Hand-over after the visit to the desktop-machine brand.

They sell 3D printers and small engravers for home workshops and have everything made under contract. Lost steps spoil long jobs, so they want a closed-loop stepper motor: two phases, 200 full steps a turn, with an encoder of 1,000 pulses a turn on two channels. Their own drive corrects the position. It gives 1.5 A a phase from up to 48 V.

- **Volume:** 30,000 a year.
- **Torque:** 0.5 N m holding, for as long as the machine is on, in air of 40 °C. The motor sits on an aluminium plate of 150 x 150 x 6 mm.
- **Heat:** at most 14.4 W from the windings with both phases on, measured at 20 °C.
- **Speed:** 1,500 rpm unloaded.
- **Life:** 10,000 hours at that speed.
- **Shaft load:** belt pull of 25 N, 16.5 mm in front of the flange, and a 10 N push along the shaft.
- **Mounting:** NEMA 17, so 42 mm square, M3 screws on a 31 mm square, and a pilot of 22 mm (up to 0.05 under), 2 mm high. Their screws reach 4 mm in. The shaft is 5 mm, 24 mm long, with a flat 15 mm long and 0.5 mm deep for their pulley.
- **Room:** 75 mm behind the flange, plugs and cable bends included. One side may rise 12 mm above the square, cables not counted. The harness comes from the flange side.
- **Cables:** must stand a 20 N pull.
- **Mass:** 610 g with leads, because one axis carries its motor.
- **Surroundings:** indoor, plastic and wood dust, IP40.
- **Price:** they aim at 18 euros ex works.

The contract maker is a small-motor works. It moulds plastics, bends and presses sheet, winds coils, casts light metals and zinc, machines, grinds, paints and assembles. It buys forgings, sintered and rubber parts, springs, magnets, bearings, circuit boards and cable.

## Design

### What the brief comes down to

Two hundred steps from two phases need 50 rotor teeth, since each tooth pitch of 7.2° gives four steps. Holding 0.5 N m in a 42 mm square takes a very small air gap. I set it at 0.05 mm, and most of the design protects it.

The belt pull acts 21.95 mm ahead of the front bearing's centre, and the bearings stand 35.55 mm apart.

- Front bearing: 25 x 57.5 / 35.55 = 40 N.
- Rear bearing: 25 x 21.95 / 35.55 = 15 N.
- Shaft bending at the front bearing: 25 x 21.95 = 549 N mm. On 5 mm that is 549 / 12.3 = 45 MPa. Doubled for the step and press fit there, it is 90 MPa, against some 240 MPa that 303 stands in endless turning.

### Layout along the shaft

From the flange back come a 9 mm front cap, a 28 mm stator stack, an 11 mm rear cap and a 19 mm encoder cover: 67 mm. The drive is direct.

| Choice | Taken | Alternative | Why it loses |
|---|---|---|---|
| Centring the caps | ring in the stator's bore | tie screws as locators | M3 in 3.2 mm holes can shift 0.1 mm, twice the air gap |
| Encoder | reflective disc, reader on one board | magnet on the shaft's end | such readers err by up to about 1°, over half a step |
| Encoder | the same | fork reader round the disc | must come in from the side, while base, hub and board go on along the axis |
| Cable exit | hood on one side, leads pointing forward | sockets in the back | plug and bend need some 15 mm: 67 + 15 = 82 mm, over the 75 |
| Caps | cast aluminium | cast zinc | the two weigh about 60 g; in zinc about 150 g, which leaves only some 60 g of the 610 g for the leads |
| Caps | cast, then fits and faces machined | milled from plate | the price aim rules out that machine time at 60,000 caps a year |

### Keeping 0.05 mm open

The stator bore is honed to 26 H5 as one stack. Each cap has a ring of 26.01 mm (+0.015/0), 1 mm long, which is 0.001 to 0.025 mm tight in it. Ring and bearing seat are turned in one chucking, with their axes inside a 0.02 mm zone. The rotor is ground to 25.9 mm on its shaft.

Belt pull bends the shaft inside the rotor by at most 549 x 35.55² / (15.6 x 193,000 x 30.7) = 0.008 mm, taking it as 5 mm thick throughout. With 0.02 mm of cap error, about 0.02 mm remains. Play in the seats can take 0.012 mm of it, which leaves 0.01 mm for bearing play, grinding, heat and the magnet's side pull. These must be summed before release; if they need more, the 0.02 mm zone has to shrink.

The tie screws only clamp. At 0.6 N m each gives about 0.6 / (0.2 x 0.003) = 1,000 N. Four of them, at a friction of 0.15 and a radius of 20 mm, hold 12 N m against 0.5.

### Poles, teeth and copper

Eight poles stand 45° apart, or 6.25 tooth pitches, so each is a quarter pitch on from the last. Six teeth of 0.67 mm feed a pole 4 mm wide.

Each pole carries 53 turns of 0.35 mm copper. A mean turn of 77 mm makes 4.1 m and 0.73 ohm, and four coils make 2.94 ohm. Both phases then give 2 x 1.5² x 2.94 = 13.2 W cold. Wire of 0.32 mm would give over 15 W and miss the limit.

To hold 0.5 N m, the two cores need a mean shear of 0.5 / (2π x 0.01295² x 0.023) = 21 kPa at the rotor's surface. I expect the teeth to give that, but only a torque test proves it.

### Two cores, half a tooth apart

An axially magnetised ring makes one core north and the other south. Both use the same sheet, with its teeth a quarter pitch off the flat of a D hole. Turned face to face on one shaft flat, the cores stand half a pitch apart without a fixture. They stop on a 1.55 mm collar, so the 1.5 mm magnet takes no pressing force.

### Bearings and preload

Two 625 ball bearings carry the rotor. The rear one is bonded against a shoulder and holds rotor and code disc both ways. The front one slides under a wave spring: (4.1 - 2.3) x 10 = 18 N, and 13 to 23 N if the stacks are 0.5 mm off. No shims are needed.

At the rear, 0.56 x 15 + 2.3 x 33 = 84 N. With a rating of about 1.1 kN that gives (1100 / 84)³, about 2,200 million turns. The brief asks for 900 million.

### Reading the shaft

The disc sits on a hub whose sleeve stops on the rear bearing's inner ring. The gap to the reader is 0.75 mm, give or take 0.2 mm, and 0.5 to 1 mm is allowed. At 1,500 rpm each channel runs at 25 kHz, and a line driver, still to be added to the encoder board in the model, must send it to the drive.

### Pieces and processes

| Piece | Count | Material | Process and what it asks |
|---|---|---|---|
| Front cap, rear cap | 1 each | aluminium A380 | die casting, 1.5° draft outside; fits and faces turned, holes drilled or tapped |
| Stator sheets | 56 | M400-50A, 0.5 mm | stamping with interlocks; the first is pierced so stacks part |
| Rotor sheets | 46 | M400-50A, 0.5 mm | the same; ground on the shaft |
| Winding frame | 2 | PA6 | moulding; liners taper from 0.82 to 0.63 mm |
| Coil | 8 | enamelled copper | wound in place |
| Junction and encoder boards | 1 each | FR4 | etched by a board maker, then soldered |
| Shaft | 1 | stainless steel 303 | turned from 7 mm bar, milled, ground |
| Spacer | 2 | PA6 | moulding |
| Encoder base | 1 | PBT-GF30 | moulding |
| Hub | 1 | brass C360 | turning, cross-tapped |
| Encoder cover | 1 | zinc | die casting; long thin screw holes are cored |
| Hood | 1 | PA6-GF30 | moulding, 1° draft |
| Grommet | 1 | TPU | moulded on both leads |

Bought: ring magnet, bearings, wave spring, sixteen terminal pins, code disc, reader, plugs and sockets, cable and screws.

### Leads under the hood

The ring-shaped junction board, soldered to the pins, links the coils into phases. Its socket stands in a notch of the rear cap, and the encoder board's in a slot of the cover. Both plugs go in from above. The grommet's lip lies between the hood's front wall and a rib, so a pull stops there. Pulled up at its front edge with 20 N, the hood loads its front two screws with 20 x 31.5 / 15.8 = 40 N together. No cable crosses to the rotor.

### Assembly and service

1. Hone the stator stack, push in the frames and pins, wind, solder, add the board and test.
2. Press one core on the shaft, bond the magnet to it and press on the other core. Grind, then add spacers and bearings.
3. Lay the spring in the front cap, then add stator, rotor and rear cap. Tighten crosswise, then magnetise.
4. Add base, hub with disc, encoder board and cover.
5. Plug in the leads and screw on the hood.

Four screws free the hood and leads, and four more the cover. The magnetised rotor stays in, because it would lose strength outside the stator.

### Check against the brief

| Target | Verdict |
|---|---|
| 0.5 N m holding | to be tested |
| Held without time limit at 40 °C | missed: winding estimated at 107 °C, PA6 frames good for about 100 °C |
| 14.4 W at 20 °C | met, 13.2 W |
| 200 steps, 1,000 pulses | met by teeth and disc; the line driver is still to be added |
| 1,500 rpm | to be tested |
| 10,000 h | bearing fatigue life met by calculation; grease life to be tested |
| 25 N and 10 N on the shaft | met, 90 MPa with the notch against some 240; the push ends on the rear cap's shoulder |
| NEMA 17, screws 4 mm in | met; pilot 21.98 mm, 4.8 mm free before the tie screws |
| 75 mm long, 12 mm rise | met, 67 and 9.8 mm |
| 20 N on the cables | to be tested |
| 610 g | open: about 460 g by estimate without leads, and a metre of both weighs about 135 g, so about a metre fits; the buyer must give their length |
| IP40 | missed as drawn: the 1.1 mm gap round the shaft lets in the 1 mm test wire, so the front cap's hole must shrink from 7.2 to 6.8 mm; the rest is to be tested. There is no shaft seal, and behind the gap only the bearing's shield keeps dust out |
| 18 euros | not costed; served by cast caps, one frame for both ends and one sheet pattern for both cores |

Until the frames change to a heat-stabilised PA66, the drive must halve the current at rest. The winding then stays near 70 °C by estimate, even in free air, but the holding torque drops to about half, short of the 0.5 N m asked, so the frames have to change before release.

Other trade-offs: the liners take slot room from the copper and leave the middle 6 mm of each slot bare, where the wire stands 0.86 mm off the pole. Centring rings, stator bore and both D flats each need their own gauge. With the power off, only a small detent torque holds the shaft.

design.py (build123d, millimetres) builds the pieces and their assembly, and ends with product, the parts list, where each made piece names the folder of its shop programs. Its other words: bodies: what moves as one, the first standing still; joins: how the copies of a body hold; joints: a tree, each at 0 in the pose drawn; flexible: thin and springy; cables: drawn only; order: each copy with the way it comes from, and how far; show: about six seconds of the product at work; in_place: wound, tied or threaded where it sits; yearly: how many are made in a year; spec: the ratings, loads, sizes and flows of such a product; drives: what moves each axis; tools: tool points with their payload; tolerances: datums, sizes and fits that matter, by piece. Part 1 of 2:

FILE: design.py
"""Closed-loop hybrid stepper motor: NEMA 17, 48 mm body, 0.5 N m, with a 1000-line optical encoder."""

import functools
import math

from build123d import *


# Frame. The mounting face is y = 0 and the shaft points to -y.
FRAME = 42  # NEMA 17
BOLT_SQUARE = 31  # NEMA 17: four M3
CAP_CORNER_D = 54
STACK_CORNER_D = 50
AXIS_Z = FRAME / 2
FRONT_CAP = 9
REAR_CAP = 11
COVER = 19
SHEET, STATOR_SHEETS = 0.5, 56
STACK = STATOR_SHEETS * SHEET
STACK_END = FRONT_CAP + STACK
STACK_MIDDLE = FRONT_CAP + STACK / 2
BODY = STACK_END + REAR_CAP
CAST_DRAFT = 1.5
CORE_DRAFT, CAST_FILLET = 3, 0.8
STOCK = 0.4  # left on cast faces that are machined
LEAD_IN = 0.3
M3, M3_CLEAR = 3, 3.4
M25, M25_CORE, M25_CLEAR = 2.5, 2.05, 2.9
TIE_HOLES = [(x * BOLT_SQUARE / 2, y * BOLT_SQUARE / 2) for x, y in ((1, 1), (-1, 1), (-1, -1), (1, -1))]

# Stator sheet. Two phases and fifty rotor teeth give 200 steps of 1.8 degrees.
POLES = 8
POLE_TEETH = 6
ROTOR_TEETH = 50
TOOTH_PITCH = 360 / ROTOR_TEETH
STATOR_GAPS = [pole * 360 / POLES + (k - POLE_TEETH / 2 + 1) * TOOTH_PITCH for pole in range(POLES) for k in range(POLE_TEETH - 1)]
BORE = 26
TOOTH_GAP = 0.96  # leaves teeth of 0.4 pitch
STATOR_TOOTH_DEPTH = 0.7
POLE_WIDTH = 4
SHOE_BACK = 14.3  # from the axis
SLOT_BACK = 19.1  # from the axis
SLOT_MOUTH = 1.4
TIE_HOLE_D = 3.2
DIMPLE_D, DIMPLE_H = 1.6, 0.25  # interlocks
STATOR_DIMPLES = [(18.3, 12), (-12, 18.3), (-18.3, -12), (12, -18.3)]

# Rotor
AIR_GAP = 0.05
ROTOR_D = BORE - 2 * AIR_GAP
ROTOR_TOOTH_DEPTH = 0.8
CORE_SHEETS = 23
CORE = CORE_SHEETS * SHEET
MAGNET_D, MAGNET_BORE, MAGNET = 23.5, 7.1, 1.5
COLLAR_D, COLLAR = 7, MAGNET + 0.05  # both cores stop on it, and leave the magnet its glue line
ROTOR = 2 * CORE + COLLAR
ROTOR_SETBACK = 1.5  # from the stack's rear end; the wider gap to a centring ring is in front, where the three stacks, each within half a sheet, add up
ROTOR_END = STACK_END - ROTOR_SETBACK
ROTOR_START, ROTOR_MIDDLE = ROTOR_END - ROTOR, ROTOR_END - ROTOR / 2
ROTOR_DIMPLES = [(9, 0), (0, 9), (-9, 0), (0, -9)]
CORE_BORE, CORE_FLAT = 6, 2.65  # a D hole; its flat is measured from the axis
CORE_SEAT_D, CORE_SEAT_FLAT = CORE_BORE + 0.04, CORE_FLAT + 0.04  # ground: a press fit on the round and on the flat
CORE_BORE_BAND, CORE_FLAT_BAND, SEAT_FLAT_BAND = 0.02, 0.032, 0.005  # plus or minus: round and flat both stay tight, so the flat clocks the cores
CORE_SEAT_PAST, CORE_SEAT_TAPER = 2, 1  # the seats run on under the spacers, and end in a lead-in
SHAFT_D, SHAFT_OUT = 5, 24  # NEMA 17 shaft
SHAFT_CHAMFER = 0.4
OUTPUT_D, JOURNAL_D = 4.994, 5.006  # h7 outside, m5 under the bearings
FLAT_LENGTH, FLAT_DEPTH, FLAT_ANGLE = 15, 0.5, 155
STUB, STUB_D, STUB_FLAT = 10, 4.98, 7.5
SHAFT = SHAFT_OUT + BODY + STUB

# Bearings. The rear one is bonded against its shoulder and holds the rotor and the code disc both ways; the front one slides, under the wave spring.
BEARING_D, BEARING_W, INNER_RING_D, RACE = 16, 5, 8.5, 0.35  # 625
SEAT_D = 16.005  # H6
SPACER_D, SPACER_BORE, SPACER = 8.2, 6.15, 3
FRONT_BEARING_Y = ROTOR_START - SPACER - BEARING_W
REAR_BEARING_Y = ROTOR_END + SPACER
REAR_SHOULDER_Y = REAR_BEARING_Y + BEARING_W
WAVE_D, WAVE_BORE, WAVE_STRIP, WAVES, WAVE_TURNS = 15.6, 12, 0.2, 3, 3
WAVE_FITTED, WAVE_FREE = 2.3, 4.1  # 18 N at 10 N/mm, and 13 to 23 N with the stacks 0.5 off, so it needs no shim
WAVE_PRESS = 0.3
JOURNAL_START, JOURNAL_END = SHAFT_OUT + FRONT_BEARING_Y - 0.5, SHAFT_OUT + REAR_SHOULDER_Y - 0.2

# Caps
PILOT_D, PILOT = 21.98, 2  # NEMA 17 pilot: 22, to 0.05 under
RELIEF_D, RELIEF, PILOT_ROOT = 32.2, 0.5, 0.5
RUN_OUT = 0.2  # pilot and centring rings are turned this far past the face beside them
NOSE_RECESS_D, NOSE_RECESS, NOSE_CHAMFER = 15.2, 0.8, 0.5
NOSE_DISC_D, NOSE_GROOVE = 14.2, 0.3
SHAFT_HOLE_D = 7.2
MARK_D, MARK, MARK_AT = 2.6, 0.2, (0.9, 5.4)  # the ejector's print
MOUNT_CHAMFER_D = 3.7
RING_D, RING_BORE, RING = BORE + 0.01, 21, 1  # centres the cap without play: a light press in two sheets of the honed bore
RING_BAND, COAXIAL = 0.015, 0.02  # the ring may be so much over size; its axis and the bearing seat's lie in a zone of that diameter
RECESS = 19.5  # from the axis to the flats of the winding recess
FRONT_RECESS_DEPTH, REAR_RECESS_DEPTH = 5.5, 6.5
FRONT_SEAT_FLOOR, REAR_SEAT_FLOOR = FRONT_BEARING_Y - WAVE_FITTED, BODY - REAR_SHOULDER_Y
REAR_HOLE_D = 12  # the shoulder round it bears on the outer ring only
TIE_SCREW, TIE_HEAD_D, TIE_SINK = 40, 6.2, 3.2
NOTCH_WIDTH, NOTCH_DEPTH, NOTCH_FOOT = 13, 7.5, 15  # takes the motor socket

# Winding frames, coils and junction board.
# The holding torque is rated with the flange on metal (aluminium plate 150 x 150 x 6, or 0.37 W/K): in air of 40 C the case, leads and
# reader then reach 73 C and the winding 107 C. On a poorer mount the drive is set to halve the current at rest: 62 and 70 C in free air.
LINER_PLAY, LINER, LINER_LENGTH, LINER_DRAFT = 0.02, 0.82, 11, 0.5
FRAME_HEIGHT, FRAME_DRAFT = 3.8, 1
BRIDGE = 0.7  # carries the end turns over a pole
WIRE, WIRE_PITCH, LANES, LAYERS = 0.35, 0.375, 8, 7  # the bare copper; the pitch is its size over grade 1 enamel
LAYER_PITCH = 0.36  # a layer beds into the grooves of the one under it
COIL_CORNER, LEAD_OUT_R = 0.65, 0.6
COIL_OUTER_LANE = (SHOE_BACK + SLOT_BACK + (LANES - 1) * WIRE_PITCH) / 2
COIL_HALF_WIDTH = POLE_WIDTH / 2 + LINER_PLAY + LINER + 0.02
COIL_HALF_LENGTH = STACK / 2 + BRIDGE + 0.02
POST_FOOT, POST_SIDE, POST_HEIGHT = 16.8, 5.6, 2.4  # the corner posts: from the axis, from a pole's middle, high
PIN_D, PIN, PIN_IN, PIN_BORE = 0.6, 5, 1.8, 0.52  # terminal pins, pressed to the floor of their bores
PIN_BORE_BAND = 0.06  # a bore may be so much over size, and still grips its pin
COIL_PINS = [(17.8, side * 6.45) for side in (-1, 1)]  # start and finish of the coil on +x
WRAP_TURNS, WRAP_PITCH = 2, 0.44  # of each coil end round its pin
WRAP_Z = POST_HEIGHT + WIRE / 2 + 0.04
RAMP_X, RAMP_START, RAMP_FOOT = 18.55, 2.3, 3.7  # the start runs down a ramp in the outer wall, past the end turns
JUNCTION_BOARD, JUNCTION_FLAT, JUNCTION_BORE, PIN_HOLE_D = 1, 19, 27.8, 0.9
JUNCTION_Y = STACK_END + FRAME_HEIGHT
TAB_WIDTH, TAB_RIM = 12.2, 0.8  # of both boards: a tab lifts the socket's mouth into the hood
MOTOR_SOCKET_W, MOTOR_SOCKET_L, MOTOR_SOCKET_H, MOTOR_SOCKET_TOP = 9.75, 6.1, 2, 22.1  # Molex Pico-Lock 1.5, four ways
MOTOR_PLUG_W, MOTOR_PLUG_L, MOTOR_PLUG_H, MOTOR_PLUG_IN, MOTOR_PLUG_PITCH = 7.4, 6, 1.5, 4.4, 1.5

# Encoder
BASE_D, BASE, BASE_SPIGOT, BASE_BORE = 31.7, 1.6, 1.5, 8.6
BASE_SCREWS, BASE_SCREW, BASE_THREAD, BASE_DRILLED = [(11, 0), (-11, 0)], 6, 5.2, 7
BOARD_SCREWS, BOARD_PEGS = [(11, 12.5), (-11, -12.5)], [(-11, 12.5), (11, -12.5)]
BOARD_POST_D, PEG_POST_D, BOARD_PILOT_D, BOARD_PEG_D = 4.4, 2.8, 1.9, 1.5
BOARD_SCREW, BOARD_SCREW_HOLE_D, BOARD_PEG_HOLE_D = 9.5, 2.5, 1.7
BOARD_HEIGHT = 9.6  # over the rear cap
BOARD_W, BOARD_H, BOARD, BOARD_BORE, BOARD_CORNER = 27.2, 30.4, 1.2, 7, 2
BOARD_Y = BODY + BOARD_HEIGHT
READER, READER_HEIGHT, READER_GAP = 4, 1, 0.75  # it reads from 0.5 to 1; cap, bearing, hub, disc, posts and chip add up to +-0.2
DISC_D, DISC_BORE, DISC, TRACK_R = 27.5, 8, 0.5, 12.7  # 1000 lines at 318 an inch
DISC_Y = BOARD_Y - READER_HEIGHT - READER_GAP - DISC
HUB_D, HUB, HUB_FLANGE_D, HUB_FLANGE, HUB_SPIGOT_D, HUB_SPIGOT = 12, 4.4, 14, 0.8, 7.96, 0.8
HUB_Y, SET_SCREW = DISC_Y - HUB_FLANGE - HUB, 4
SLEEVE_D, SLEEVE = 7.6, HUB_Y - REAR_SHOULDER_Y  # the hub's sleeve stops on the rear bearing's inner ring, and so sets the gap
SOCKET_W, SOCKET_L, SOCKET_H, SOCKET_TOP = 10.75, 4.05, 4.25, FRAME / 2  # JST GH, six ways
PLUG_W, PLUG_L, PLUG_H, PLUG_IN, PLUG_PITCH = 8.25, 5.7, 2.6, 3.2, 1.25
PLUG_GRIP = 0.01
COVER_WALL, COVER_BACK, COVER_EDGE = 2.5, 2.5, 0.6
COVER_SCREWS = [(x * 17, y * 7.5) for x, y in ((1, 1), (-1, 1), (-1, -1), (1, -1))]
COVER_SCREW, COVER_BOSS_D, COVER_HEAD_D, COVER_SINK = 20, 5.2, 5, 3
CORED_D, COVER_PINS_MEET = 2.1, 11
COVER_RIB_W, COVER_RIB_FOOT = 5, 16.6  # take the hood's screws
COVER_SLOT, COVER_PAD_W = 13, 28.4

# Hood, grommet and leads
HOOD_Y, HOOD_H = 35, 9.8
HOOD_L = BODY + COVER - 0.5 - HOOD_Y
HOOD_TOP_W, HOOD_W, HOOD_SHOULDER = 18.8, 27.6, 5.6
HOOD_FOOT_W, HOOD_FOOT = 29.6, 1.4
HOOD_PANEL_W, HOOD_PANEL, HOOD_EDGE, HOOD_BLEND = 22.4, 0.3, 0.25, 0.5
HOOD_WALL, HOOD_DRAFT = 1.5, 1
HOOD_SCREW_X, HOOD_SCREW_YS, HOOD_SCREW = 11.5, (50.7, 62.6), 8
SCALLOP_D, SCALLOP_FLOOR, SCALLOP_FLARE = 5.6, 4, 35
HOOD_PEG_D, HOOD_PEG, HOOD_PEG_HOLE_D = 1.8, 1.5, 2
HOOD_SCREWS = [(x * HOOD_SCREW_X, y) for y in HOOD_SCREW_YS for x in (-1, 1)]
HOOD_PEGS = [(x * (HOOD_SCREW_X + 0.5), HOOD_SCREW_YS[1] - 3.4) for x in (-1, 1)]
GROMMET_W, GROMMET_H, GROMMET_R = 15, 8.2, 3
GROMMET_Y, GROMMET, GROMMET_LIP_W, GROMMET_LIP = 34.6, 4, 17.4, 1.8
RIB, RIB_PLAY, RIB_DRAFT, RIB_ARCH_W, RIB_ARCH_H = 1.2, 0.1, 0.5, 13, 6.8  # behind the grommet's lip, with an arch for the cores
SQUEEZE = 0.3  # of the grommet in the hood: 10 to 17% of its walls
LEAD_X, LEAD_Z = 3.4, FRAME + GROMMET_H / 2
MOTOR_LEAD_D, ENCODER_LEAD_D = 5.6, 6.4
LEADS = [(-LEAD_X, MOTOR_LEAD_D), (LEAD_X, ENCODER_LEAD_D)]
LEAD_STRAIGHT, LEAD_BEND_R, LEAD_SPREAD, LEAD_RETURN_R, LEAD_RISE = 6.1, 5.2, 16, 8, 2.8
LEAD_END_Y = GROMMET_Y + GROMMET
MOTOR_CORE_D, ENCODER_CORE_D = 1.1, 0.8
LOOP_Y, LOOP_ACROSS, LOOP_DROP = 51, 4.4, 5.2  # the motor cores' slack loop in the hood

LOW = (Align.CENTER, Align.CENTER, Align.MIN)
HIGH = (Align.CENTER, Align.CENTER, Align.MAX)


def slope(degrees):
    return math.tan(math.radians(degrees))


def turned(point, degrees):
    """A point of the plane, turned about the axis."""
    c, s = math.cos(math.radians(degrees)), math.sin(math.radians(degrees))
    return point[0] * c - point[1] * s, point[0] * s + point[1] * c


def ring_of(points):
    """The body that an (r, z) outline sweeps about z; a third number rounds that corner."""
    with BuildPart() as ring:
        with BuildSketch(Plane.XZ) as section:
            Polygon(*[p[:2] for p in points], align=None)
            for r, z, radius in (p for p in points if len(p) > 2):
                fillet(section.vertices().sort_by_distance((r, z, 0))[0], radius)
        revolve(axis=Axis.Z)
    return ring.part


def octagon(flat):
    with BuildSketch() as sketch:
        RegularPolygon(flat, POLES, major_radius=False, rotation=180 / POLES)
    return sketch.sketch


def frame_outline(corner_d, inset=0):
    with BuildSketch() as sketch:
        Rectangle(FRAME - 2 * inset, FRAME - 2 * inset)
        Circle(corner_d / 2 - inset, mode=Mode.INTERSECT)
    return sketch.sketch


def frame_block(start, end, inset=0):
    """The outside of a cap or the cover: full size at z = end, drafted toward z = start."""
    with BuildPart() as block:
        with BuildSketch(Plane.XY.offset(end)):
            Rectangle(FRAME - 2 * inset, FRAME - 2 * inset)
        extrude(amount=start - end, taper=CAST_DRAFT)
        corner = CAP_CORNER_D / 2 - inset
        add(ring_of([(0, start), (corner - (end - start) * slope(CAST_DRAFT), start), (corner, end), (0, end)]), mode=Mode.INTERSECT)
    return block.part


def slot_corners(lining=0):
    """The winding slot between the poles at 0 and 45 degrees, inside a lining of that thickness."""
    near, side, far = SHOE_BACK + lining, POLE_WIDTH / 2 + lining, SLOT_BACK - lining
    half = [(near, near * slope(180 / POLES)), (near, side), (far, side), (far, far * slope(180 / POLES))]
    return half + [turned((x, -y), 360 / POLES) for x, y in half[2:0:-1]]


def slot_body(lining, height, lean):
    """The slot as a body from z = 0 to height, whose walls lean in by that angle."""
    with BuildPart() as slot:
        for z in (0, height):
            with BuildSketch(Plane.XY.offset(z)):
                Polygon(*slot_corners(lining + abs(z) * slope(lean)), align=None)
        loft(ruled=True)
    return slot.part


def interlock(points, pierced):
    """In the sheet being built: half-sheared dimples, or the holes that take them in a stack's first sheet."""
    with Locations(*points):
        Cylinder(DIMPLE_D / 2, SHEET if pierced else DIMPLE_H, align=LOW, mode=Mode.SUBTRACT)
    if not pierced:
        with Locations(*[(x, y, SHEET) for x, y in points]):
            Cylinder(DIMPLE_D / 2, DIMPLE_H, align=LOW)


# ---------------------------------------------------------------- stator


@functools.cache
def stator_outline():
    with BuildSketch() as sheet:
        add(frame_outline(STACK_CORNER_D))
        Circle(BORE / 2, mode=Mode.SUBTRACT)
        with PolarLocations(0, POLES):
            Polygon(*slot_corners(), align=None, mode=Mode.SUBTRACT)
        with PolarLocations(SHOE_BACK, POLES, start_angle=180 / POLES):
            Rectangle(4, SLOT_MOUTH, mode=Mode.SUBTRACT)
        with Locations(*[Rot(0, 0, angle) * Pos(BORE / 2, 0) for angle in STATOR_GAPS]):
            SlotOverall(2 * STATOR_TOOTH_DEPTH, TOOTH_GAP, mode=Mode.SUBTRACT)
        with Locations(*TIE_HOLES):
            Circle(TIE_HOLE_D / 2, mode=Mode.SUBTRACT)
    return sheet.sketch


def pin_places():
    return [turned(pin, pole * 360 / POLES) for pole in range(POLES) for pin in COIL_PINS]


def tabbed(outline, top):
    """A board's outline with the tab for a socket whose mouth is at y = top."""
    with BuildSketch() as sketch:
        add(outline)
        Rectangle(TAB_WIDTH, top + TAB_RIM, align=(Align.CENTER, Align.MIN))
        fillet([v for v in sketch.vertices() if v.Y > 0 and abs(v.X) < TAB_WIDTH / 2 + 0.1], 0.6)
    return sketch.sketch


def make_stator_sheet(pierced=False):
    """Eight poles of six teeth."""
    with BuildPart() as sheet:
        extrude(stator_outline(), amount=SHEET)
        interlock(STATOR_DIMPLES, pierced)
    return sheet.part


def make_stator_end_sheet():
    return make_stator_sheet(pierced=True)


def make_winding_frame():
    """z = 0 lies on the stack's end: slot liners below it, coil walls above."""
    lining = LINER_PLAY + LINER
    with BuildPart() as liner:
        add(slot_body(LINER_PLAY, -LINER_LENGTH, LINER_DRAFT))
        add(slot_body(lining, -LINER_LENGTH, -LINER_DRAFT), mode=Mode.SUBTRACT)
    with BuildPart() as frame:
        # outer wall and the flanges behind the pole shoes
        for outer, inner in ((SLOT_BACK - LINER_PLAY, SLOT_BACK - lining), (SHOE_BACK + lining, SHOE_BACK + LINER_PLAY)):
            extrude(octagon(outer), amount=FRAME_HEIGHT, taper=FRAME_DRAFT)
            extrude(octagon(inner), amount=FRAME_HEIGHT, taper=-FRAME_DRAFT, mode=Mode.SUBTRACT)
        # a bridge over each pole
        with BuildSketch(Plane.YZ.offset(SHOE_BACK + lining / 2), mode=Mode.PRIVATE) as arch:
            Rectangle(POLE_WIDTH + 2 * lining, BRIDGE, align=(Align.CENTER, Align.MIN))
            fillet(arch.vertices().group_by(Axis.Y)[-1], COIL_CORNER)
        bridge = extrude(arch.sketch, amount=SLOT_BACK - SHOE_BACK - lining, mode=Mode.PRIVATE)
        with PolarLocations(0, POLES):
            add(bridge)
            add(liner.part)
        # the mouths through which the winding needle passes
        with BuildPart(mode=Mode.PRIVATE) as mouth:
            with BuildSketch():
                Rectangle(3, SLOT_MOUTH + 0.1)
            extrude(amount=FRAME_HEIGHT, taper=-FRAME_DRAFT)
            with BuildSketch():
                Rectangle(3, SLOT_MOUTH + 0.1)
            extrude(amount=-LINER_LENGTH, taper=-LINER_DRAFT)
        with PolarLocations(SHOE_BACK + 1.5, POLES, start_angle=180 / POLES):
            add(mouth.part, mode=Mode.SUBTRACT)
        # the outer wall is cut down for each coil's start, and beside the pins
        top, lean, corner = FRAME_HEIGHT + 1, FRAME_HEIGHT * slope(FRAME_DRAFT), SLOT_BACK * slope(180 / POLES) + 0.3
        with BuildPart(mode=Mode.PRIVATE) as notches:
            with BuildSketch(Plane.YZ.offset(SLOT_BACK - lining - 0.02)):
                Polygon((-corner, top), (-corner, POST_HEIGHT), (-POST_SIDE - 0.1, POST_HEIGHT), (-RAMP_FOOT, 0.1), (-RAMP_START, 0.1), (lean - RAMP_START, top), align=None)
                Polygon((POST_SIDE - lean, top), (POST_SIDE, POST_HEIGHT), (corner, POST_HEIGHT), (corner, top), align=None)
            extrude(amount=2 * lining)
        with PolarLocations(0, POLES):
            add(notches.part, mode=Mode.SUBTRACT)
        # corner posts, each cored for the pins of the coils on its two sides
        back = SLOT_BACK - LINER_PLAY - LINER / 2
        half = [(POST_FOOT, POST_FOOT * slope(180 / POLES)), (POST_FOOT, POST_SIDE), (back, POST_SIDE), (back, back * slope(180 / POLES))]
        with BuildSketch():
            with PolarLocations(0, POLES):
                Polygon(*half, *[turned((x, -y), 360 / POLES) for x, y in half[2:0:-1]], align=None)
        extrude(amount=POST_HEIGHT, taper=FRAME_DRAFT)
        with Locations(*[(x, y, POST_HEIGHT) for x, y in pin_places()]):
            CounterSinkHole(PIN_BORE / 2, PIN_BORE / 2 + 0.1, PIN_IN, counter_sink_angle=60)
    return frame.part


def make_terminal_pin():
    r, point = PIN_D / 2, 0.3
    with BuildPart() as pin:
        add(ring_of([(0, 0), (r / 2, 0), (r, point), (r, PIN - point), (r / 2, PIN), (0, PIN)]))
    return pin.part


def wrap(pin, way):
    """The corners of a coil end's turns round its pin, from the post upward."""
    reach = (PIN_D + WIRE) / 2
    heights = [STACK / 2 + WRAP_Z + (k + (way > 0)) * WRAP_PITCH / 4 for k in range(4 * WRAP_TURNS)]
    return [(Vector(*pin, z) + Vector(*turned((reach, -reach), way * 90 * k)), reach - 0.015, (0, 0, 1)) for k, z in enumerate(heights)]


def winding():
    """The wire's way from pin to pin: each corner with its radius, and the axis along which the wire may step on in it.
    The layers run in and out along the pole; each steps from lane to lane at the other end of the pole than the one under it."""
    legs = [(0, 0)]
    for layer in range(LAYERS):
        legs += [(lane, layer) for lane in range(LANES)[::-1 if layer % 2 else 1] for _ in range(2)][1:]
    places = [(COIL_OUTER_LANE - lane * WIRE_PITCH, (1 if k % 2 else -1) * (COIL_HALF_WIDTH + WIRE / 2 + layer * LAYER_PITCH)) for k, (lane, layer) in enumerate(legs)]
    end, (x, y), flat, finish = STACK / 2, places[0], (0, 0, 0), wrap(COIL_PINS[1], 1)
    corners = [*wrap(COIL_PINS[0], -1)[::-1], (Vector(RAMP_X, LEAD_OUT_R / 2 - POST_SIDE, end + WRAP_Z), LEAD_OUT_R, flat),
               (Vector(RAMP_X, y + 0.25, end + 0.95), LEAD_OUT_R, flat), (Vector(x, y, end + 0.25), LEAD_OUT_R, flat)]
    for k, (_, layer) in enumerate(legs[1:]):
        build = WIRE / 2 + layer * LAYER_PITCH
        corners += [(Vector(*place, (1 if k % 2 else -1) * (COIL_HALF_LENGTH + build)), COIL_CORNER + build, (1, 0, 0)) for place in places[k:k + 2]]
    return [*corners, (Vector(places[-1][0], finish[0][0].Y, end + WRAP_Z), 2 * LEAD_OUT_R, (0, 1, 0)), *finish]


def coil_bends():
    """The wire's two ends, and for each bend between them: start, end, headings in and out, radius and step."""
    corners = winding()
    moves = [(b - a, Vector(axis) * (b - a).dot(Vector(axis))) for (a, _, _), (b, _, axis) in zip(corners, corners[1:])]
    headings, bends = [(move - step).normalized() for move, step in moves], []
    for (at, radius, _), (_, step), into, out in zip(corners[1:], moves, headings, headings[1:]):
        cut = radius * slope(into.get_angle(out) / 2)
        bends.append((at - step - into * cut, at + out * cut, into, out, radius, step))
    return corners[0][0], bends, corners[-1][0] - moves[-1][1]


def make_coil():
    """The winding of the pole on +x, with each end wrapped round a terminal pin."""
    first, bends, last = coil_bends()
    at, edges = first, []
    for start, end, into, out, _, step in bends:
        bend = Edge.make_tangent_arc(start, into, end - step)
        if step.length > 0.01:
            bend = Edge.make_spline([bend @ (k / 8) + step * k / 8 for k in range(9)], tangents=[into, out])
        edges += [Edge.make_line(at, start), bend]
        at = end
    with BuildPart() as coil:
        with BuildSketch(Plane(first, z_dir=edges[0] % 0)):
            Circle(WIRE / 2)
        sweep(path=Wire([*edges, Edge.make_line(at, last)]), clean=False)
    return coil.part


def make_junction_board():
    """Stands on the sixteen pins and links the coils into two phases; its tab carries the motor socket."""
    with BuildPart() as board:
        with BuildSketch():
            add(tabbed(octagon(JUNCTION_FLAT), MOTOR_SOCKET_TOP))
            Circle(JUNCTION_BORE / 2, mode=Mode.SUBTRACT)
            with Locations(*pin_places()):
                Circle(PIN_HOLE_D / 2, mode=Mode.SUBTRACT)
        extrude(amount=JUNCTION_BOARD)
    return board.part


# ---------------------------------------------------------------- caps: z = 0 is the outer face, z runs toward the stack


def cast_inside(length, depth, seat_floor, seat_mouth):
    """In the cap being built: the winding recess, and the hub with its centring ring and cored bearing pocket."""
    parting, floor, top, lean = length + STOCK, length - depth, length + RING + STOCK, slope(CORE_DRAFT)
    with BuildPart(mode=Mode.PRIVATE) as recess:
        extrude(Pos(0, 0, parting) * octagon(RECESS), amount=floor - parting, taper=CAST_DRAFT + 0.5)
        fillet([edge for edge in recess.edges() if edge.center().Z < parting - 0.1], CAST_FILLET)
    add(recess.part, mode=Mode.SUBTRACT)
    rim = RING_D / 2 + STOCK
    root = rim + (top - floor) * slope(CAST_DRAFT)
    add(ring_of([(0, floor - 0.1), (root + 1, floor - 0.1), (root + 1, floor), (root, floor, CAST_FILLET), (rim, top), (0, top)]))
    seat, ring = BEARING_D / 2 - STOCK, RING_BORE / 2
    add(ring_of([(0, seat_floor + STOCK), (seat - (seat_mouth - seat_floor) * lean, seat_floor + STOCK, CAST_FILLET), (seat, seat_mouth),
                 (ring - (top - seat_mouth) * lean, seat_mouth, CAST_FILLET), (ring, top), (0, top)]), mode=Mode.SUBTRACT)


def turn_inside(length, seat_floor, seat_mouth):
    """In the cap being built: joint face, centring ring and bearing seat, all cut in one chucking."""
    ring, seat, top = RING_D / 2, SEAT_D / 2, length + RING
    add(ring_of([(ring, length - RUN_OUT), (ring + 2, length - RUN_OUT), (ring + 2, length), (FRAME, length), (FRAME, top + 1), (0, top + 1), (0, seat_floor), (seat, seat_floor), (seat, seat_mouth - LEAD_IN),
                 (seat + 2 * LEAD_IN, seat_mouth + LEAD_IN), (seat + 2 * LEAD_IN, top), (ring - LEAD_IN, top), (ring, top - LEAD_IN)]), mode=Mode.SUBTRACT)


def make_front_casting():
    mouth, groove, disc = FRONT_BEARING_Y + BEARING_W, NOSE_RECESS + NOSE_GROOVE - PILOT, NOSE_RECESS - PILOT - STOCK
    hole, pilot = SHAFT_HOLE_D / 2 - STOCK, PILOT_D / 2 + STOCK
    with BuildPart() as cap:
        add(frame_block(-STOCK, FRONT_CAP + STOCK))
        # the relief in the face, and the pilot that stands in it
        add(ring_of([(0, -STOCK), (RELIEF_D / 2 + 0.1, -STOCK), (RELIEF_D / 2 - 0.1, RELIEF), (0, RELIEF)]), mode=Mode.SUBTRACT)
        add(ring_of([(0, -PILOT), (pilot - 0.05, -PILOT), (pilot + 0.1, RELIEF, PILOT_ROOT), (pilot + 1, RELIEF), (pilot + 1, RELIEF + 0.1), (0, RELIEF + 0.1)]))
        # the recess in the pilot, with a groove round its floor
        add(ring_of([(0, -PILOT), (NOSE_RECESS_D / 2 + 0.05, -PILOT), (NOSE_RECESS_D / 2 - 0.05, groove), (NOSE_DISC_D / 2 + 0.03, groove),
                     (NOSE_DISC_D / 2 - 0.03, disc), (0, disc)]), mode=Mode.SUBTRACT)
        with Locations((*MARK_AT, disc)):
            Cone(MARK_D / 2 + 0.1, MARK_D / 2 - 0.05, STOCK + MARK, align=LOW, mode=Mode.SUBTRACT)
        cast_inside(FRONT_CAP, FRONT_RECESS_DEPTH, FRONT_SEAT_FLOOR, mouth)
        with Locations((0, 0, disc)):
            Cone(hole - 0.2, hole, FRONT_SEAT_FLOOR + STOCK - disc, align=LOW, mode=Mode.SUBTRACT)
    return cap.part


def make_front_cap():
    """Painted as cast, then machined."""
    pilot, recess, floor = PILOT_D / 2, NOSE_RECESS_D / 2, NOSE_RECESS - PILOT
    with BuildPart() as cap:
        add(make_front_casting())
        turn_inside(FRONT_CAP, FRONT_SEAT_FLOOR, FRONT_BEARING_Y + BEARING_W)
        Cylinder(SHAFT_HOLE_D / 2, FRONT_CAP, mode=Mode.SUBTRACT)
        # mounting face and pilot
        add(ring_of([(pilot - 2 * LEAD_IN, -PILOT - LEAD_IN), (pilot, LEAD_IN - PILOT), (pilot, RUN_OUT), (pilot + 1, RUN_OUT), (pilot + 1, 0),
                     (FRAME, 0), (FRAME, -PILOT - LEAD_IN)]), mode=Mode.SUBTRACT)
        # floor and mouth of the recess
        add(ring_of([(0, floor), (recess - 0.1, floor), (recess - 0.1, NOSE_CHAMFER + 0.1 - PILOT), (recess + NOSE_CHAMFER, -PILOT), (0, -PILOT)]), mode=Mode.SUBTRACT)
        # M3 through: mounting screws from the front, tie screws from behind
        with Locations(Plane.XY.reverse()):
            with Locations(*TIE_HOLES):
                CounterSinkHole(M3 / 2, MOUNT_CHAMFER_D / 2, FRONT_CAP, counter_sink_angle=90)
    return cap.part


def make_rear_casting():
    parting, hole = REAR_CAP + STOCK, REAR_HOLE_D / 2 - STOCK
    with BuildPart() as cap:
        add(frame_block(-STOCK, parting))
        with BuildSketch(Plane.XY.offset(parting)):  # notch for the junction board's tab and the motor socket
            with Locations((0, NOTCH_FOOT)):
                RectangleRounded(NOTCH_WIDTH + 2 * NOTCH_DEPTH * slope(CORE_DRAFT), 9, 1.5, align=(Align.CENTER, Align.MIN))
        extrude(amount=-NOTCH_DEPTH - STOCK, taper=CORE_DRAFT, mode=Mode.SUBTRACT)
        cast_inside(REAR_CAP, REAR_RECESS_DEPTH, REAR_SEAT_FLOOR, BODY - REAR_BEARING_Y)
        with Locations((0, 0, -STOCK)):
            Cone(hole - 0.2, hole, REAR_SEAT_FLOOR + 2 * STOCK, align=LOW, mode=Mode.SUBTRACT)
        with Locations(*[(x, y, -STOCK) for x, y in TIE_HOLES]):  # pockets for the tie screws' heads
            Cone(TIE_HEAD_D / 2 + 0.2, TIE_HEAD_D / 2 - 0.1, TIE_SINK + STOCK, align=LOW, mode=Mode.SUBTRACT)
    return cap.part


def make_rear_cap():
    with BuildPart() as cap:
        add(make_rear_casting())
        turn_inside(REAR_CAP, REAR_SEAT_FLOOR, BODY - REAR_BEARING_Y)
        Cylinder(FRAME, STOCK, align=HIGH, mode=Mode.SUBTRACT)
        with Locations(Plane.XY.reverse()):
            CounterSinkHole(REAR_HOLE_D / 2, REAR_HOLE_D / 2 + LEAD_IN, REAR_CAP, counter_sink_angle=90)
            with Locations(*TIE_HOLES):
                Hole(M3_CLEAR / 2, REAR_CAP)
            with Locations(*COVER_SCREWS):
                Hole(M25 / 2, REAR_CAP - REAR_RECESS_DEPTH)
            with Locations(*BASE_SCREWS):
                Hole(M25 / 2, BASE_THREAD)
        with Locations(*BASE_SCREWS):  # the tap drill goes deeper
            add(ring_of([(0, 0), (M25_CORE / 2, 0), (M25_CORE / 2, BASE_DRILLED - 0.6), (0, BASE_DRILLED)]), mode=Mode.SUBTRACT)
    return cap.part


# ---------------------------------------------------------------- rotor


def core_hole():
    with BuildSketch() as hole:
        Circle(CORE_BORE / 2)
        split(bisect_by=Plane.YZ.offset(CORE_FLAT), keep=Keep.BOTTOM)
    return hole.sketch


@functools.cache
def rotor_outline():
    """The teeth stand a quarter pitch off the hole's flat, so two cores that face each other on the shaft's flat stand half a pitch apart."""
    with BuildSketch() as sheet:
        Circle(ROTOR_D / 2)
        with PolarLocations(ROTOR_D / 2, ROTOR_TEETH, start_angle=TOOTH_PITCH / 4):
            SlotOverall(2 * ROTOR_TOOTH_DEPTH, TOOTH_GAP, mode=Mode.SUBTRACT)
        add(core_hole(), mode=Mode.SUBTRACT)
    return sheet.sketch


def make_rotor_sheet(pierced=False):
    """Fifty teeth."""
    with BuildPart() as sheet:
        extrude(rotor_outline(), amount=SHEET)
        interlock(ROTOR_DIMPLES, pierced)
    return sheet.part


def make_rotor_end_sheet():
    return make_rotor_sheet(pierced=True)


def shaft_halves():
    """The ground (r, z) outlines from the tip to the collar, and from the collar to the stub's end."""
    out, r, seat, collar, stub = OUTPUT_D / 2, JOURNAL_D / 2, CORE_SEAT_D / 2, COLLAR_D / 2, STUB_D / 2
    middle, half = SHAFT_OUT + ROTOR_MIDDLE, ROTOR / 2 + CORE_SEAT_PAST
    from_collar = [(collar, COLLAR / 2), (seat, COLLAR / 2), (seat, half - CORE_SEAT_TAPER), (r, half)]
    return ([(out, SHAFT_CHAMFER), (out, JOURNAL_START - LEAD_IN), (r, JOURNAL_START), *[(x, middle - z) for x, z in reversed(from_collar)]],
            [*[(x, middle + z) for x, z in from_collar], (r, JOURNAL_END), (stub, JOURNAL_END + LEAD_IN), (stub, SHAFT - SHAFT_CHAMFER)])


def make_shaft():
    """z = 0 is the tip. A core is pressed on from each end up to the collar, and one flat through both seats clocks and drives them.
    The stub is ground under size for the encoder's hub, and has a flat for its set screw."""
    (front, rear), c, seats = shaft_halves(), SHAFT_CHAMFER, ROTOR + 2 * CORE_SEAT_PAST
    with BuildPart() as shaft:
        add(ring_of([(0, 0), (OUTPUT_D / 2 - c, 0), *front, *rear, (STUB_D / 2 - c, SHAFT), (0, SHAFT)]))
        for x, z, length in ((SHAFT_D / 2 - FLAT_DEPTH, 0, FLAT_LENGTH), (CORE_SEAT_FLAT, SHAFT_OUT + ROTOR_MIDDLE - seats / 2, seats), (SHAFT_D / 2 - FLAT_DEPTH, SHAFT - STUB_FLAT, STUB_FLAT)):
            with Locations((x, 0, z)):
                Box(1, COLLAR_D, length, align=(Align.MIN, Align.CENTER, Align.MIN), mode=Mode.SUBTRACT)
    return shaft.part


def make_magnet():
    with BuildPart() as magnet:
        Cylinder(MAGNET_D / 2, MAGNET, align=LOW)
        Hole(MAGNET_BORE / 2)
    return magnet.part


def make_spacer():
    lean = SPACER * slope(0.6)
    with BuildPart() as spacer:
        add(ring_of([(SPACER_BORE / 2, 0), (SPACER_D / 2 - lean, 0), (SPACER_D / 2, SPACER), (SPACER_BORE / 2 + lean, SPACER)]))
    return spacer.part


def make_bearing_inner():
    bore, r, w = SHAFT_D / 2, INNER_RING_D / 2, BEARING_W
    with BuildPart() as ring:
        add(ring_of([(bore, 0), (r, 0), (r, w / 2 - 1), (r - RACE, w / 2), (r, w / 2 + 1), (r, w), (bore, w)]))
    return ring.part


def make_bearing_outer():
    r, shield, inner, w = BEARING_D / 2, BEARING_D / 2 - 1.3, INNER_RING_D / 2 + 0.03, BEARING_W
    with BuildPart() as ring:
        add(ring_of([(inner, 0.3), (shield, 0.3), (shield, 0), (r - 0.2, 0), (r, 0.2), (r, w - 0.2), (r - 0.2, w), (shield, w), (shield, w - 0.3),
                     (inner, w - 0.3), (inner, w / 2 + 1), (inner - RACE, w / 2), (inner, w / 2 - 1)]))
    return ring.part


def make_wave_washer():
    """A crest-to-crest wave spring about its middle plane; its crests press into the cap and the outer ring."""
    steps, knit = 12, 0.04
    pitch = (WAVE_FITTED + WAVE_PRESS - knit) / WAVE_TURNS
    rise = (pitch + knit - WAVE_STRIP) / 2
    with BuildPart() as washer:
        for turn in range(WAVE_TURNS):
            with BuildPart(mode=Mode.PRIVATE) as wave:
                for k in range(steps + 1):
                    with BuildSketch(Plane.XZ.rotated((0, 0, (k / steps + turn / 2) * 360 / WAVES))):
                        with Locations(((WAVE_D + WAVE_BORE) / 4, (turn - (WAVE_TURNS - 1) / 2) * pitch + rise * math.cos(2 * math.pi * k / steps))):
                            Rectangle((WAVE_D - WAVE_BORE) / 2 - 0.1 * (turn % 2), WAVE_STRIP)
                loft()
            with PolarLocations(0, WAVES):
                add(wave.part)
    return washer.part


# ---------------------------------------------------------------- encoder


def make_encoder_base():
    """z = 0 lies on the rear cap. Its spigot centres it there, and its rim centres the cover."""
    post = BOARD_HEIGHT - BASE
    with BuildPart() as base:
        with BuildSketch():
            Circle(BASE_D / 2)
            with Locations(*BOARD_SCREWS, *BOARD_PEGS):
                Circle(BOARD_POST_D / 2 + 0.4)
        extrude(amount=BASE)
        spigot = REAR_HOLE_D / 2 - 0.05
        add(ring_of([(0, 0), (0, -BASE_SPIGOT), (spigot - LEAD_IN, -BASE_SPIGOT), (spigot, LEAD_IN - BASE_SPIGOT), (spigot, 0)]))
        for places, d in ((BOARD_SCREWS, BOARD_POST_D), (BOARD_PEGS, PEG_POST_D)):
            with Locations(*[(x, y, BASE) for x, y in places]):
                Cone(d / 2 + post * slope(1), d / 2, post, align=LOW)
        with Locations(*[(x, y, BOARD_HEIGHT) for x, y in BOARD_PEGS]):
            Cone(BOARD_PEG_D / 2, BOARD_PEG_D / 2 - 0.1, BOARD + 0.4, align=LOW)
        with Locations((0, 0, -BASE_SPIGOT)):
            Cone(BASE_BORE / 2 - 0.1, BASE_BORE / 2, BASE + BASE_SPIGOT, align=LOW, mode=Mode.SUBTRACT)
        with Locations(*BASE_SCREWS):
            Hole(M25_CLEAR / 2)
        with Locations(*BOARD_SCREWS):
            Cone(BOARD_PILOT_D / 2 - 0.09, BOARD_PILOT_D / 2, BOARD_HEIGHT, align=LOW, mode=Mode.SUBTRACT)
    return base.part


def make_hub():
    """z = 0 is the front of its body; the sleeve reaches through base and cap to the bearing."""
    bore, sleeve, seat, c = SHAFT_D / 2, SLEEVE_D / 2, HUB + HUB_FLANGE, LEAD_IN
    with BuildPart() as hub:
        add(ring_of([(bore, c - SLEEVE), (bore + c, -SLEEVE), (sleeve - c, -SLEEVE), (sleeve, c - SLEEVE), (sleeve, 0),
                     (HUB_D / 2 - c, 0), (HUB_D / 2, c), (HUB_D / 2, HUB), (HUB_FLANGE_D / 2, HUB), (HUB_FLANGE_D / 2, seat),
                     (HUB_SPIGOT_D / 2, seat), (HUB_SPIGOT_D / 2, seat + HUB_SPIGOT - c), (HUB_SPIGOT_D / 2 - c, seat + HUB_SPIGOT), (bore, seat + HUB_SPIGOT)]))
        with Locations(Plane((HUB_D / 2, 0, HUB / 2), z_dir=(1, 0, 0))):
            Hole(M25 / 2, HUB_D / 2)
    return hub.part


def make_code_disc():
    with BuildPart() as disc:
        Cylinder(DISC_D / 2, DISC, align=LOW)
        Hole(DISC_BORE / 2)
    return disc.part


def make_encoder_board():
    with BuildSketch() as plate:
        RectangleRounded(BOARD_W, BOARD_H, BOARD_CORNER)
    with BuildPart() as board:
        with BuildSketch():
            add(tabbed(plate.sketch, SOCKET_TOP))
            Circle(BOARD_BORE / 2, mode=Mode.SUBTRACT)
            with Locations(*BOARD_SCREWS):
                Circle(BOARD_SCREW_HOLE_D / 2, mode=Mode.SUBTRACT)
            with Locations(*BOARD_PEGS):
                Circle(BOARD_PEG_HOLE_D / 2, mode=Mode.SUBTRACT)
        extrude(amount=BOARD)
    return board.part


def make_reader():
    with BuildPart() as chip:
        Box(READER, READER, READER_HEIGHT, align=HIGH)
    return chip.part


def plug_section(width, height, play):
    """A plug's section, with a key rib along one edge."""
    with BuildSketch() as sketch:
        Rectangle(width + 2 * play, height + 2 * play)
        with Locations((width / 2, -height / 4)):
            Rectangle(1 + 2 * play, 0.3 * height + 2 * play)
    return sketch.sketch


def header(width, length, height, plug_width, plug_height, depth):
    """A side-entry header: z = 0 on the board, its mouth at y = 0."""
    with BuildPart() as socket:
        Box(width, length, height, align=(Align.CENTER, Align.MAX, Align.MIN))
        extrude(Plane.XZ * Pos(0, height / 2) * plug_section(plug_width, plug_height, -PLUG_GRIP), amount=depth, mode=Mode.SUBTRACT)
    return socket.part


def crimp_housing(width, length, height, depth, middle, ways, pitch, core_d):
    """A plug in its header's coordinates, with a way for each core."""
    with BuildPart() as plug:
        extrude(Plane.XZ.offset(depth - length) * Pos(0, middle) * plug_section(width, height, 0), amount=length)
        with Locations(Plane((0, length - depth, middle), x_dir=(1, 0, 0), z_dir=(0, 1, 0))):
            with GridLocations(pitch, 1, ways, 1):
                Hole(core_d / 2 + 0.05, 2)
    return plug.part


def make_encoder_socket():
    return header(SOCKET_W, SOCKET_L, SOCKET_H, PLUG_W, PLUG_H, PLUG_IN)


def make_encoder_plug():
    return crimp_housing(PLUG_W, PLUG_L, PLUG_H, PLUG_IN, SOCKET_H / 2, 6, PLUG_PITCH, ENCODER_CORE_D)


def make_motor_socket():
    return header(MOTOR_SOCKET_W, MOTOR_SOCKET_L, MOTOR_SOCKET_H, MOTOR_PLUG_W, MOTOR_PLUG_H, MOTOR_PLUG_IN)


def make_motor_plug():
    return crimp_housing(MOTOR_PLUG_W, MOTOR_PLUG_L, MOTOR_PLUG_H, MOTOR_PLUG_IN, MOTOR_SOCKET_H / 2, 4, MOTOR_PLUG_PITCH, MOTOR_CORE_D)


def cover_outside():
    """The cover as cast, before its inside is cored: z = 0 is its back, and z runs toward the motor."""
    parting, pad = COVER + STOCK, FRAME / 2 + STOCK
    with BuildPart() as block:
        add(frame_block(0, parting))
        chamfer(block.faces().sort_by(Axis.Z)[0].edges(), COVER_EDGE)
        with BuildSketch(Plane.XY.offset(parting)):  # pad under the hood
            with Locations((0, pad + (parting - 1) * slope(CAST_DRAFT))):
                Rectangle(COVER_PAD_W, 3, align=(Align.CENTER, Align.MAX))
        extrude(amount=1 - parting, taper=CAST_DRAFT)
        with Locations(*COVER_SCREWS):  # pockets for the screws' heads
            Cone(COVER_HEAD_D / 2 + 0.1, COVER_HEAD_D / 2 - 0.1, COVER_SINK, align=LOW, mode=Mode.SUBTRACT)
            Cone(CORED_D / 2 + COVER_PINS_MEET * slope(CAST_DRAFT), CORED_D / 2, COVER_PINS_MEET, align=LOW, mode=Mode.SUBTRACT)
    return block.part


def cover_room():
    parting = COVER + STOCK
    depth = parting - COVER_BACK
    with BuildPart() as room:
        add(frame_block(COVER_BACK, parting, COVER_WALL))
        with BuildSketch(Plane.XY.offset(parting)):  # screw bosses, and ribs for the hood's screws
            with Locations(*[(x + math.copysign(COVER_BOSS_D / 2, x), y) for x, y in COVER_SCREWS]):
                SlotOverall(2 * COVER_BOSS_D, COVER_BOSS_D)
            with Locations((-HOOD_SCREW_X, COVER_RIB_FOOT), (HOOD_SCREW_X, COVER_RIB_FOOT)):
                RectangleRounded(COVER_RIB_W, 6, 1.5, align=(Align.CENTER, Align.MIN))
        extrude(amount=-depth, taper=-CAST_DRAFT, mode=Mode.SUBTRACT)
        with Locations(*[(x, y, COVER_BACK) for x, y in COVER_SCREWS]):  # collars behind the heads' pockets
            Cone(COVER_HEAD_D / 2 + 1.5, COVER_HEAD_D / 2 + 1.3, COVER_SINK + 1.4 - COVER_BACK, align=LOW, mode=Mode.SUBTRACT)
        fillet(room.faces().sort_by(Axis.Z)[0].edges(), CAST_FILLET / 2)
        with Locations(*[(x, y, COVER_PINS_MEET) for x, y in COVER_SCREWS]):  # the screw holes are cored, then drilled
            Cone(CORED_D / 2, CORED_D / 2 + (parting - COVER_PINS_MEET) * slope(CAST_DRAFT), parting - COVER_PINS_MEET, align=LOW)
        with BuildSketch(Plane.XY.offset(parting)):  # slot for the board's tab and the encoder socket
            with Locations((0, FRAME / 2)):
                Rectangle(COVER_SLOT + 2 * depth * slope(CAST_DRAFT), 8)
        extrude(amount=-depth, taper=CAST_DRAFT)
    return room.part


def make_cover_casting():
    with BuildPart() as cover:
        add(cover_outside())
        add(cover_room(), mode=Mode.SUBTRACT)
    return cover.part


def make_encoder_cover():
    with BuildPart() as cover:
        add(make_cover_casting())
        split(bisect_by=Plane.XY.offset(COVER), keep=Keep.BOTTOM)
        split(bisect_by=Plane.ZX.offset(FRAME / 2), keep=Keep.BOTTOM)
        with Locations(*COVER_SCREWS):
            Hole(M25_CLEAR / 2)
        for places, d, depth in ((HOOD_SCREWS, M25, 6), (HOOD_PEGS, HOOD_PEG_HOLE_D, 6)):
            with Locations(*[Plane((x, FRAME / 2, BODY + COVER - y), z_dir=(0, 1, 0)) for x, y in places]):
                Hole(d / 2, depth)
    return cover.part


# ---------------------------------------------------------------- cable outlet


def hood_block(inset):
    """The hood's roof and sloping sides, that far inside its skin; y = 0 is its front."""
    lean, cut = slope(HOOD_DRAFT), inset * slope(22.5)
    side, top = HOOD_W / 2 - inset, HOOD_H - inset
    half = [(side + HOOD_SHOULDER * lean, 0), (side + cut * lean, HOOD_SHOULDER - cut), (HOOD_TOP_W / 2 - cut, top)]
    front, back = HOOD_PANEL + inset, HOOD_L - inset
    with BuildPart() as block:
        with BuildSketch(Plane.XZ):
            Polygon(*half, *[(-x, z) for x, z in reversed(half)], align=None)
        extrude(amount=-HOOD_L)
        with BuildSketch(Plane.YZ):
            Polygon((front, 0), (back, 0), (back - HOOD_H * lean, HOOD_H), (front + HOOD_H * lean, HOOD_H), align=None)
        extrude(amount=HOOD_W, both=True, mode=Mode.INTERSECT)
    return block.part


def scallop(x, y, d):
    """The bay round a hood screw: open to the side, and flared toward the front."""
    side, r, reach = math.copysign(1, x), d / 2, 5
    touch = turned((0, -r), -side * SCALLOP_FLARE)
    with BuildSketch() as sketch:
        with BuildLine():
            ThreePointArc((0, r), (-side * r, 0), touch)
            Polyline(touch, (side * reach, touch[1] - (reach + abs(touch[0])) * slope(SCALLOP_FLARE)), (side * reach, r), (0, r))
        make_face()
    return Pos(x, y - HOOD_Y) * sketch.sketch

def hood_outside():
    lean = slope(HOOD_DRAFT)
    with BuildPart() as hood:
        add(hood_block(0))
        fillet([e for e in hood.edges() if abs(e.center().X) > HOOD_W / 2 - 0.1 and e.center().Z > 1], HOOD_BLEND)  # corners and shoulders
        with BuildSketch():  # foot
            with Locations((0, HOOD_PANEL)):
                Rectangle(HOOD_FOOT_W, BODY - HOOD_Y - HOOD_PANEL, align=(Align.CENTER, Align.MIN))
        extrude(amount=HOOD_FOOT, taper=HOOD_DRAFT)
        edge, panel = HOOD_PANEL_W / 2, HOOD_H - (HOOD_PANEL_W - HOOD_TOP_W) / 2
        half = [(edge + panel * lean, 0), (edge, panel), (HOOD_TOP_W / 2, HOOD_H)]
        with BuildPart():  # raised panel round the outlet
            with BuildSketch(Plane.XZ):
                Polygon(*half, *[(-x, z) for x, z in reversed(half)], align=None)
            extrude(amount=-1)
            split(bisect_by=Plane((0, 0, 0), z_dir=(0, 1, -lean)))
        fillet(hood.faces().sort_by(Axis.Z)[-1].edges().filter_by(Axis.X), HOOD_EDGE)
        for x, y in HOOD_SCREWS:
            extrude(Pos(0, 0, SCALLOP_FLOOR) * scallop(x, y, SCALLOP_D), amount=HOOD_H, dir=(0, 0, 1), taper=-HOOD_DRAFT, mode=Mode.SUBTRACT)
    return hood.part


def arch(width, height):
    lean = slope(HOOD_DRAFT)
    with BuildSketch() as sketch:
        Polygon((width / 2 + height * lean / 2, 0), (width / 2 - height * lean / 2, height), (height * lean / 2 - width / 2, height), (-width / 2 - height * lean / 2, 0), align=None)
        fillet(sketch.vertices().group_by(Axis.Y)[-1], GROMMET_R)
    return sketch.sketch


def make_hood():
    with BuildPart() as room:
        add(hood_block(HOOD_WALL))
        for x, y in HOOD_SCREWS:  # walls round the scallops
            extrude(scallop(x, y, SCALLOP_D + 2 * HOOD_WALL - 0.4), amount=HOOD_H, dir=(0, 0, 1), taper=-HOOD_DRAFT, mode=Mode.SUBTRACT)
        with BuildPart(mode=Mode.SUBTRACT):  # the rib; it makes a groove with the front wall, and its foot leads the grommet's lip in
            face, lean = LEAD_END_Y + RIB_PLAY - HOOD_Y, HOOD_H * slope(RIB_DRAFT)
            with BuildSketch(Plane.YZ):
                Polygon((face + LEAD_IN, 0), (face + RIB, 0), (face + RIB + lean, HOOD_H), (face - lean, HOOD_H), (face, 3 * LEAD_IN), align=None)
            extrude(amount=HOOD_W / 2, both=True)
            extrude(Plane.XZ * arch(RIB_ARCH_W, RIB_ARCH_H), amount=face + 2 * RIB, dir=(0, 1, 0), mode=Mode.SUBTRACT)
    with BuildPart() as hood:
        add(hood_outside())
        add(room.part, mode=Mode.SUBTRACT)
        extrude(Plane.XZ.offset(1) * arch(GROMMET_W - SQUEEZE, GROMMET_H - SQUEEZE), amount=HOOD_WALL + 2, dir=(0, 1, 0), mode=Mode.SUBTRACT)
        with Locations(*[(x, y - HOOD_Y) for x, y in HOOD_SCREWS]):
            Cone(M25_CLEAR / 2 + 0.05, M25_CLEAR / 2, SCALLOP_FLOOR, align=LOW, mode=Mode.SUBTRACT)
        with Locations(*[(x, y - HOOD_Y) for x, y in HOOD_PEGS]):
            Cone(HOOD_PEG_D / 2 - 0.15, HOOD_PEG_D / 2, HOOD_PEG, align=HIGH)
    return hood.part


def make_grommet():
    """Moulded on both leads, whose plane is z = 0. Its lip, at y = 0, lies between the hood's front wall and rib, which take a pull and a push on them."""
    with BuildPart() as grommet:
        for width, length in ((GROMMET_W, GROMMET), (GROMMET_LIP_W, GROMMET_LIP)):
            with BuildPart() as block:
                with BuildSketch():
                    Rectangle(width, length, align=(Align.CENTER, Align.MAX))
                extrude(amount=GROMMET_H / 2, both=True, taper=HOOD_DRAFT)
                fillet(block.faces().sort_by(Axis.Z)[-1].edges().filter_by(Axis.Y), GROMMET_R)
        for x, d in LEADS:
            with Locations(Plane.ZX.shift_origin((x, 0, 0))):
                Hole(d / 2)
    return grommet.part


def make_lead(d, side):
    """A lead from its stripped end at the origin: out of the hood, up and apart."""
    up = Vector(side * math.sin(math.radians(LEAD_SPREAD)), 0, math.cos(math.radians(LEAD_SPREAD)))
    start = Vector(0, -LEAD_STRAIGHT, 0)
    bend = start + Vector(0, -LEAD_BEND_R, 0) + up * LEAD_BEND_R
    upright = bend + Vector(side * (1 - up.Z), 0, abs(up.X)) * LEAD_RETURN_R
    end = upright + Vector(0, 0, LEAD_RISE)
    with BuildPart() as lead:
        with BuildLine():
            Line((0, 0, 0), start)
            TangentArc(start, bend, tangent=(0, -1, 0))
            TangentArc(bend, upright, tangent=up)
            Line(upright, end)
        with BuildSketch(Plane.XZ):
            Circle(d / 2)
        sweep()
        with Locations(Plane.ZX):  # the jacket's mouth, where the cores come out
            Hole(d / 2 - 0.9, 2)
    return lead.part


def make_motor_lead():
    return make_lead(MOTOR_LEAD_D, -1)


def make_encoder_lead():
    return make_lead(ENCODER_LEAD_D, 1)


# ---------------------------------------------------------------- screws: the origin is under the head, the shank points to -z


def shank(d, length):
    return [(0, -length), (0.38 * d, -length), (d / 2, 0.12 * d - length), (d / 2, 0)]


def make_pan_screw(d, length, head_d, head):
    with BuildPart() as screw:
        add(ring_of(shank(d, length) + [(head_d / 2, 0), (head_d / 2, 0.45 * head), (0.29 * head_d, head), (0, head)]))
        with BuildSketch(Plane.XY.offset(head)):
            Rectangle(0.5 * head_d, 0.12 * head_d)
            Rectangle(0.12 * head_d, 0.5 * head_d)
        extrude(amount=-0.55 * head, mode=Mode.SUBTRACT)
    return screw.part


def make_socket_screw(length):
    """ISO 4762 M2.5."""
    with BuildPart() as screw:
        add(ring_of(shank(M25, length) + [(2.25, 0), (2.25, 2.25), (2.05, 2.5), (0, 2.5)]))
        with BuildSketch(Plane.XY.offset(2.5)):
            RegularPolygon(1, 6, major_radius=False)
        extrude(amount=-1.4, mode=Mode.SUBTRACT)
    return screw.part


def make_set_screw():
    """ISO 4026 M2.5."""
    with BuildPart() as screw:
        add(ring_of(shank(M25, SET_SCREW) + [(0, 0)]))
        with BuildSketch():
            RegularPolygon(0.65, 6, major_radius=False)
        extrude(amount=-1.5, mode=Mode.SUBTRACT)
    return screw.part


def rearward(y):
    """On the axis at y, with z toward the rear and y up."""
    return Location(Plane((0, y, AXIS_Z), x_dir=(-1, 0, 0), z_dir=(0, 1, 0)))


def forward(y):
    """On the axis at y, with z toward the shaft's tip and y up."""
    return Location(Plane((0, y, AXIS_Z), x_dir=(1, 0, 0), z_dir=(0, -1, 0)))


if __name__ == "__main__":
    stator_sheet, rotor_sheet, rotor_end_sheet = make_stator_sheet(), make_rotor_sheet(), make_rotor_end_sheet()
    winding_frame, coil, terminal_pin, spacer = make_winding_frame(), make_coil(), make_terminal_pin(), make_spacer()
    bearing_inner, bearing_outer = make_bearing_inner(), make_bearing_outer()
    tie_screw, base_screw = make_pan_screw(M3, TIE_SCREW, 5.6, 2.4), make_pan_screw(M25, BASE_SCREW, 5, 2.1)
    board_screw = make_pan_screw(2.2, BOARD_SCREW, 4.2, 1.8)
    cover_screw, hood_screw = make_socket_screw(COVER_SCREW), make_socket_screw(HOOD_SCREW)
    flat = Rot(0, 0, 180 - FLAT_ANGLE)
    cores = [rearward(ROTOR_MIDDLE) * flat * Rot(turn, 0, 0) * Pos(0, 0, COLLAR / 2 + CORE - SHEET) for turn in (180, 0)]  # north, south
    bearings = [rearward(FRONT_BEARING_Y), rearward(REAR_BEARING_Y)]
    socket = rearward(BOARD_Y + BOARD) * Pos(0, SOCKET_TOP)
    motor_socket = rearward(JUNCTION_Y + JUNCTION_BOARD) * Pos(0, MOTOR_SOCKET_TOP)
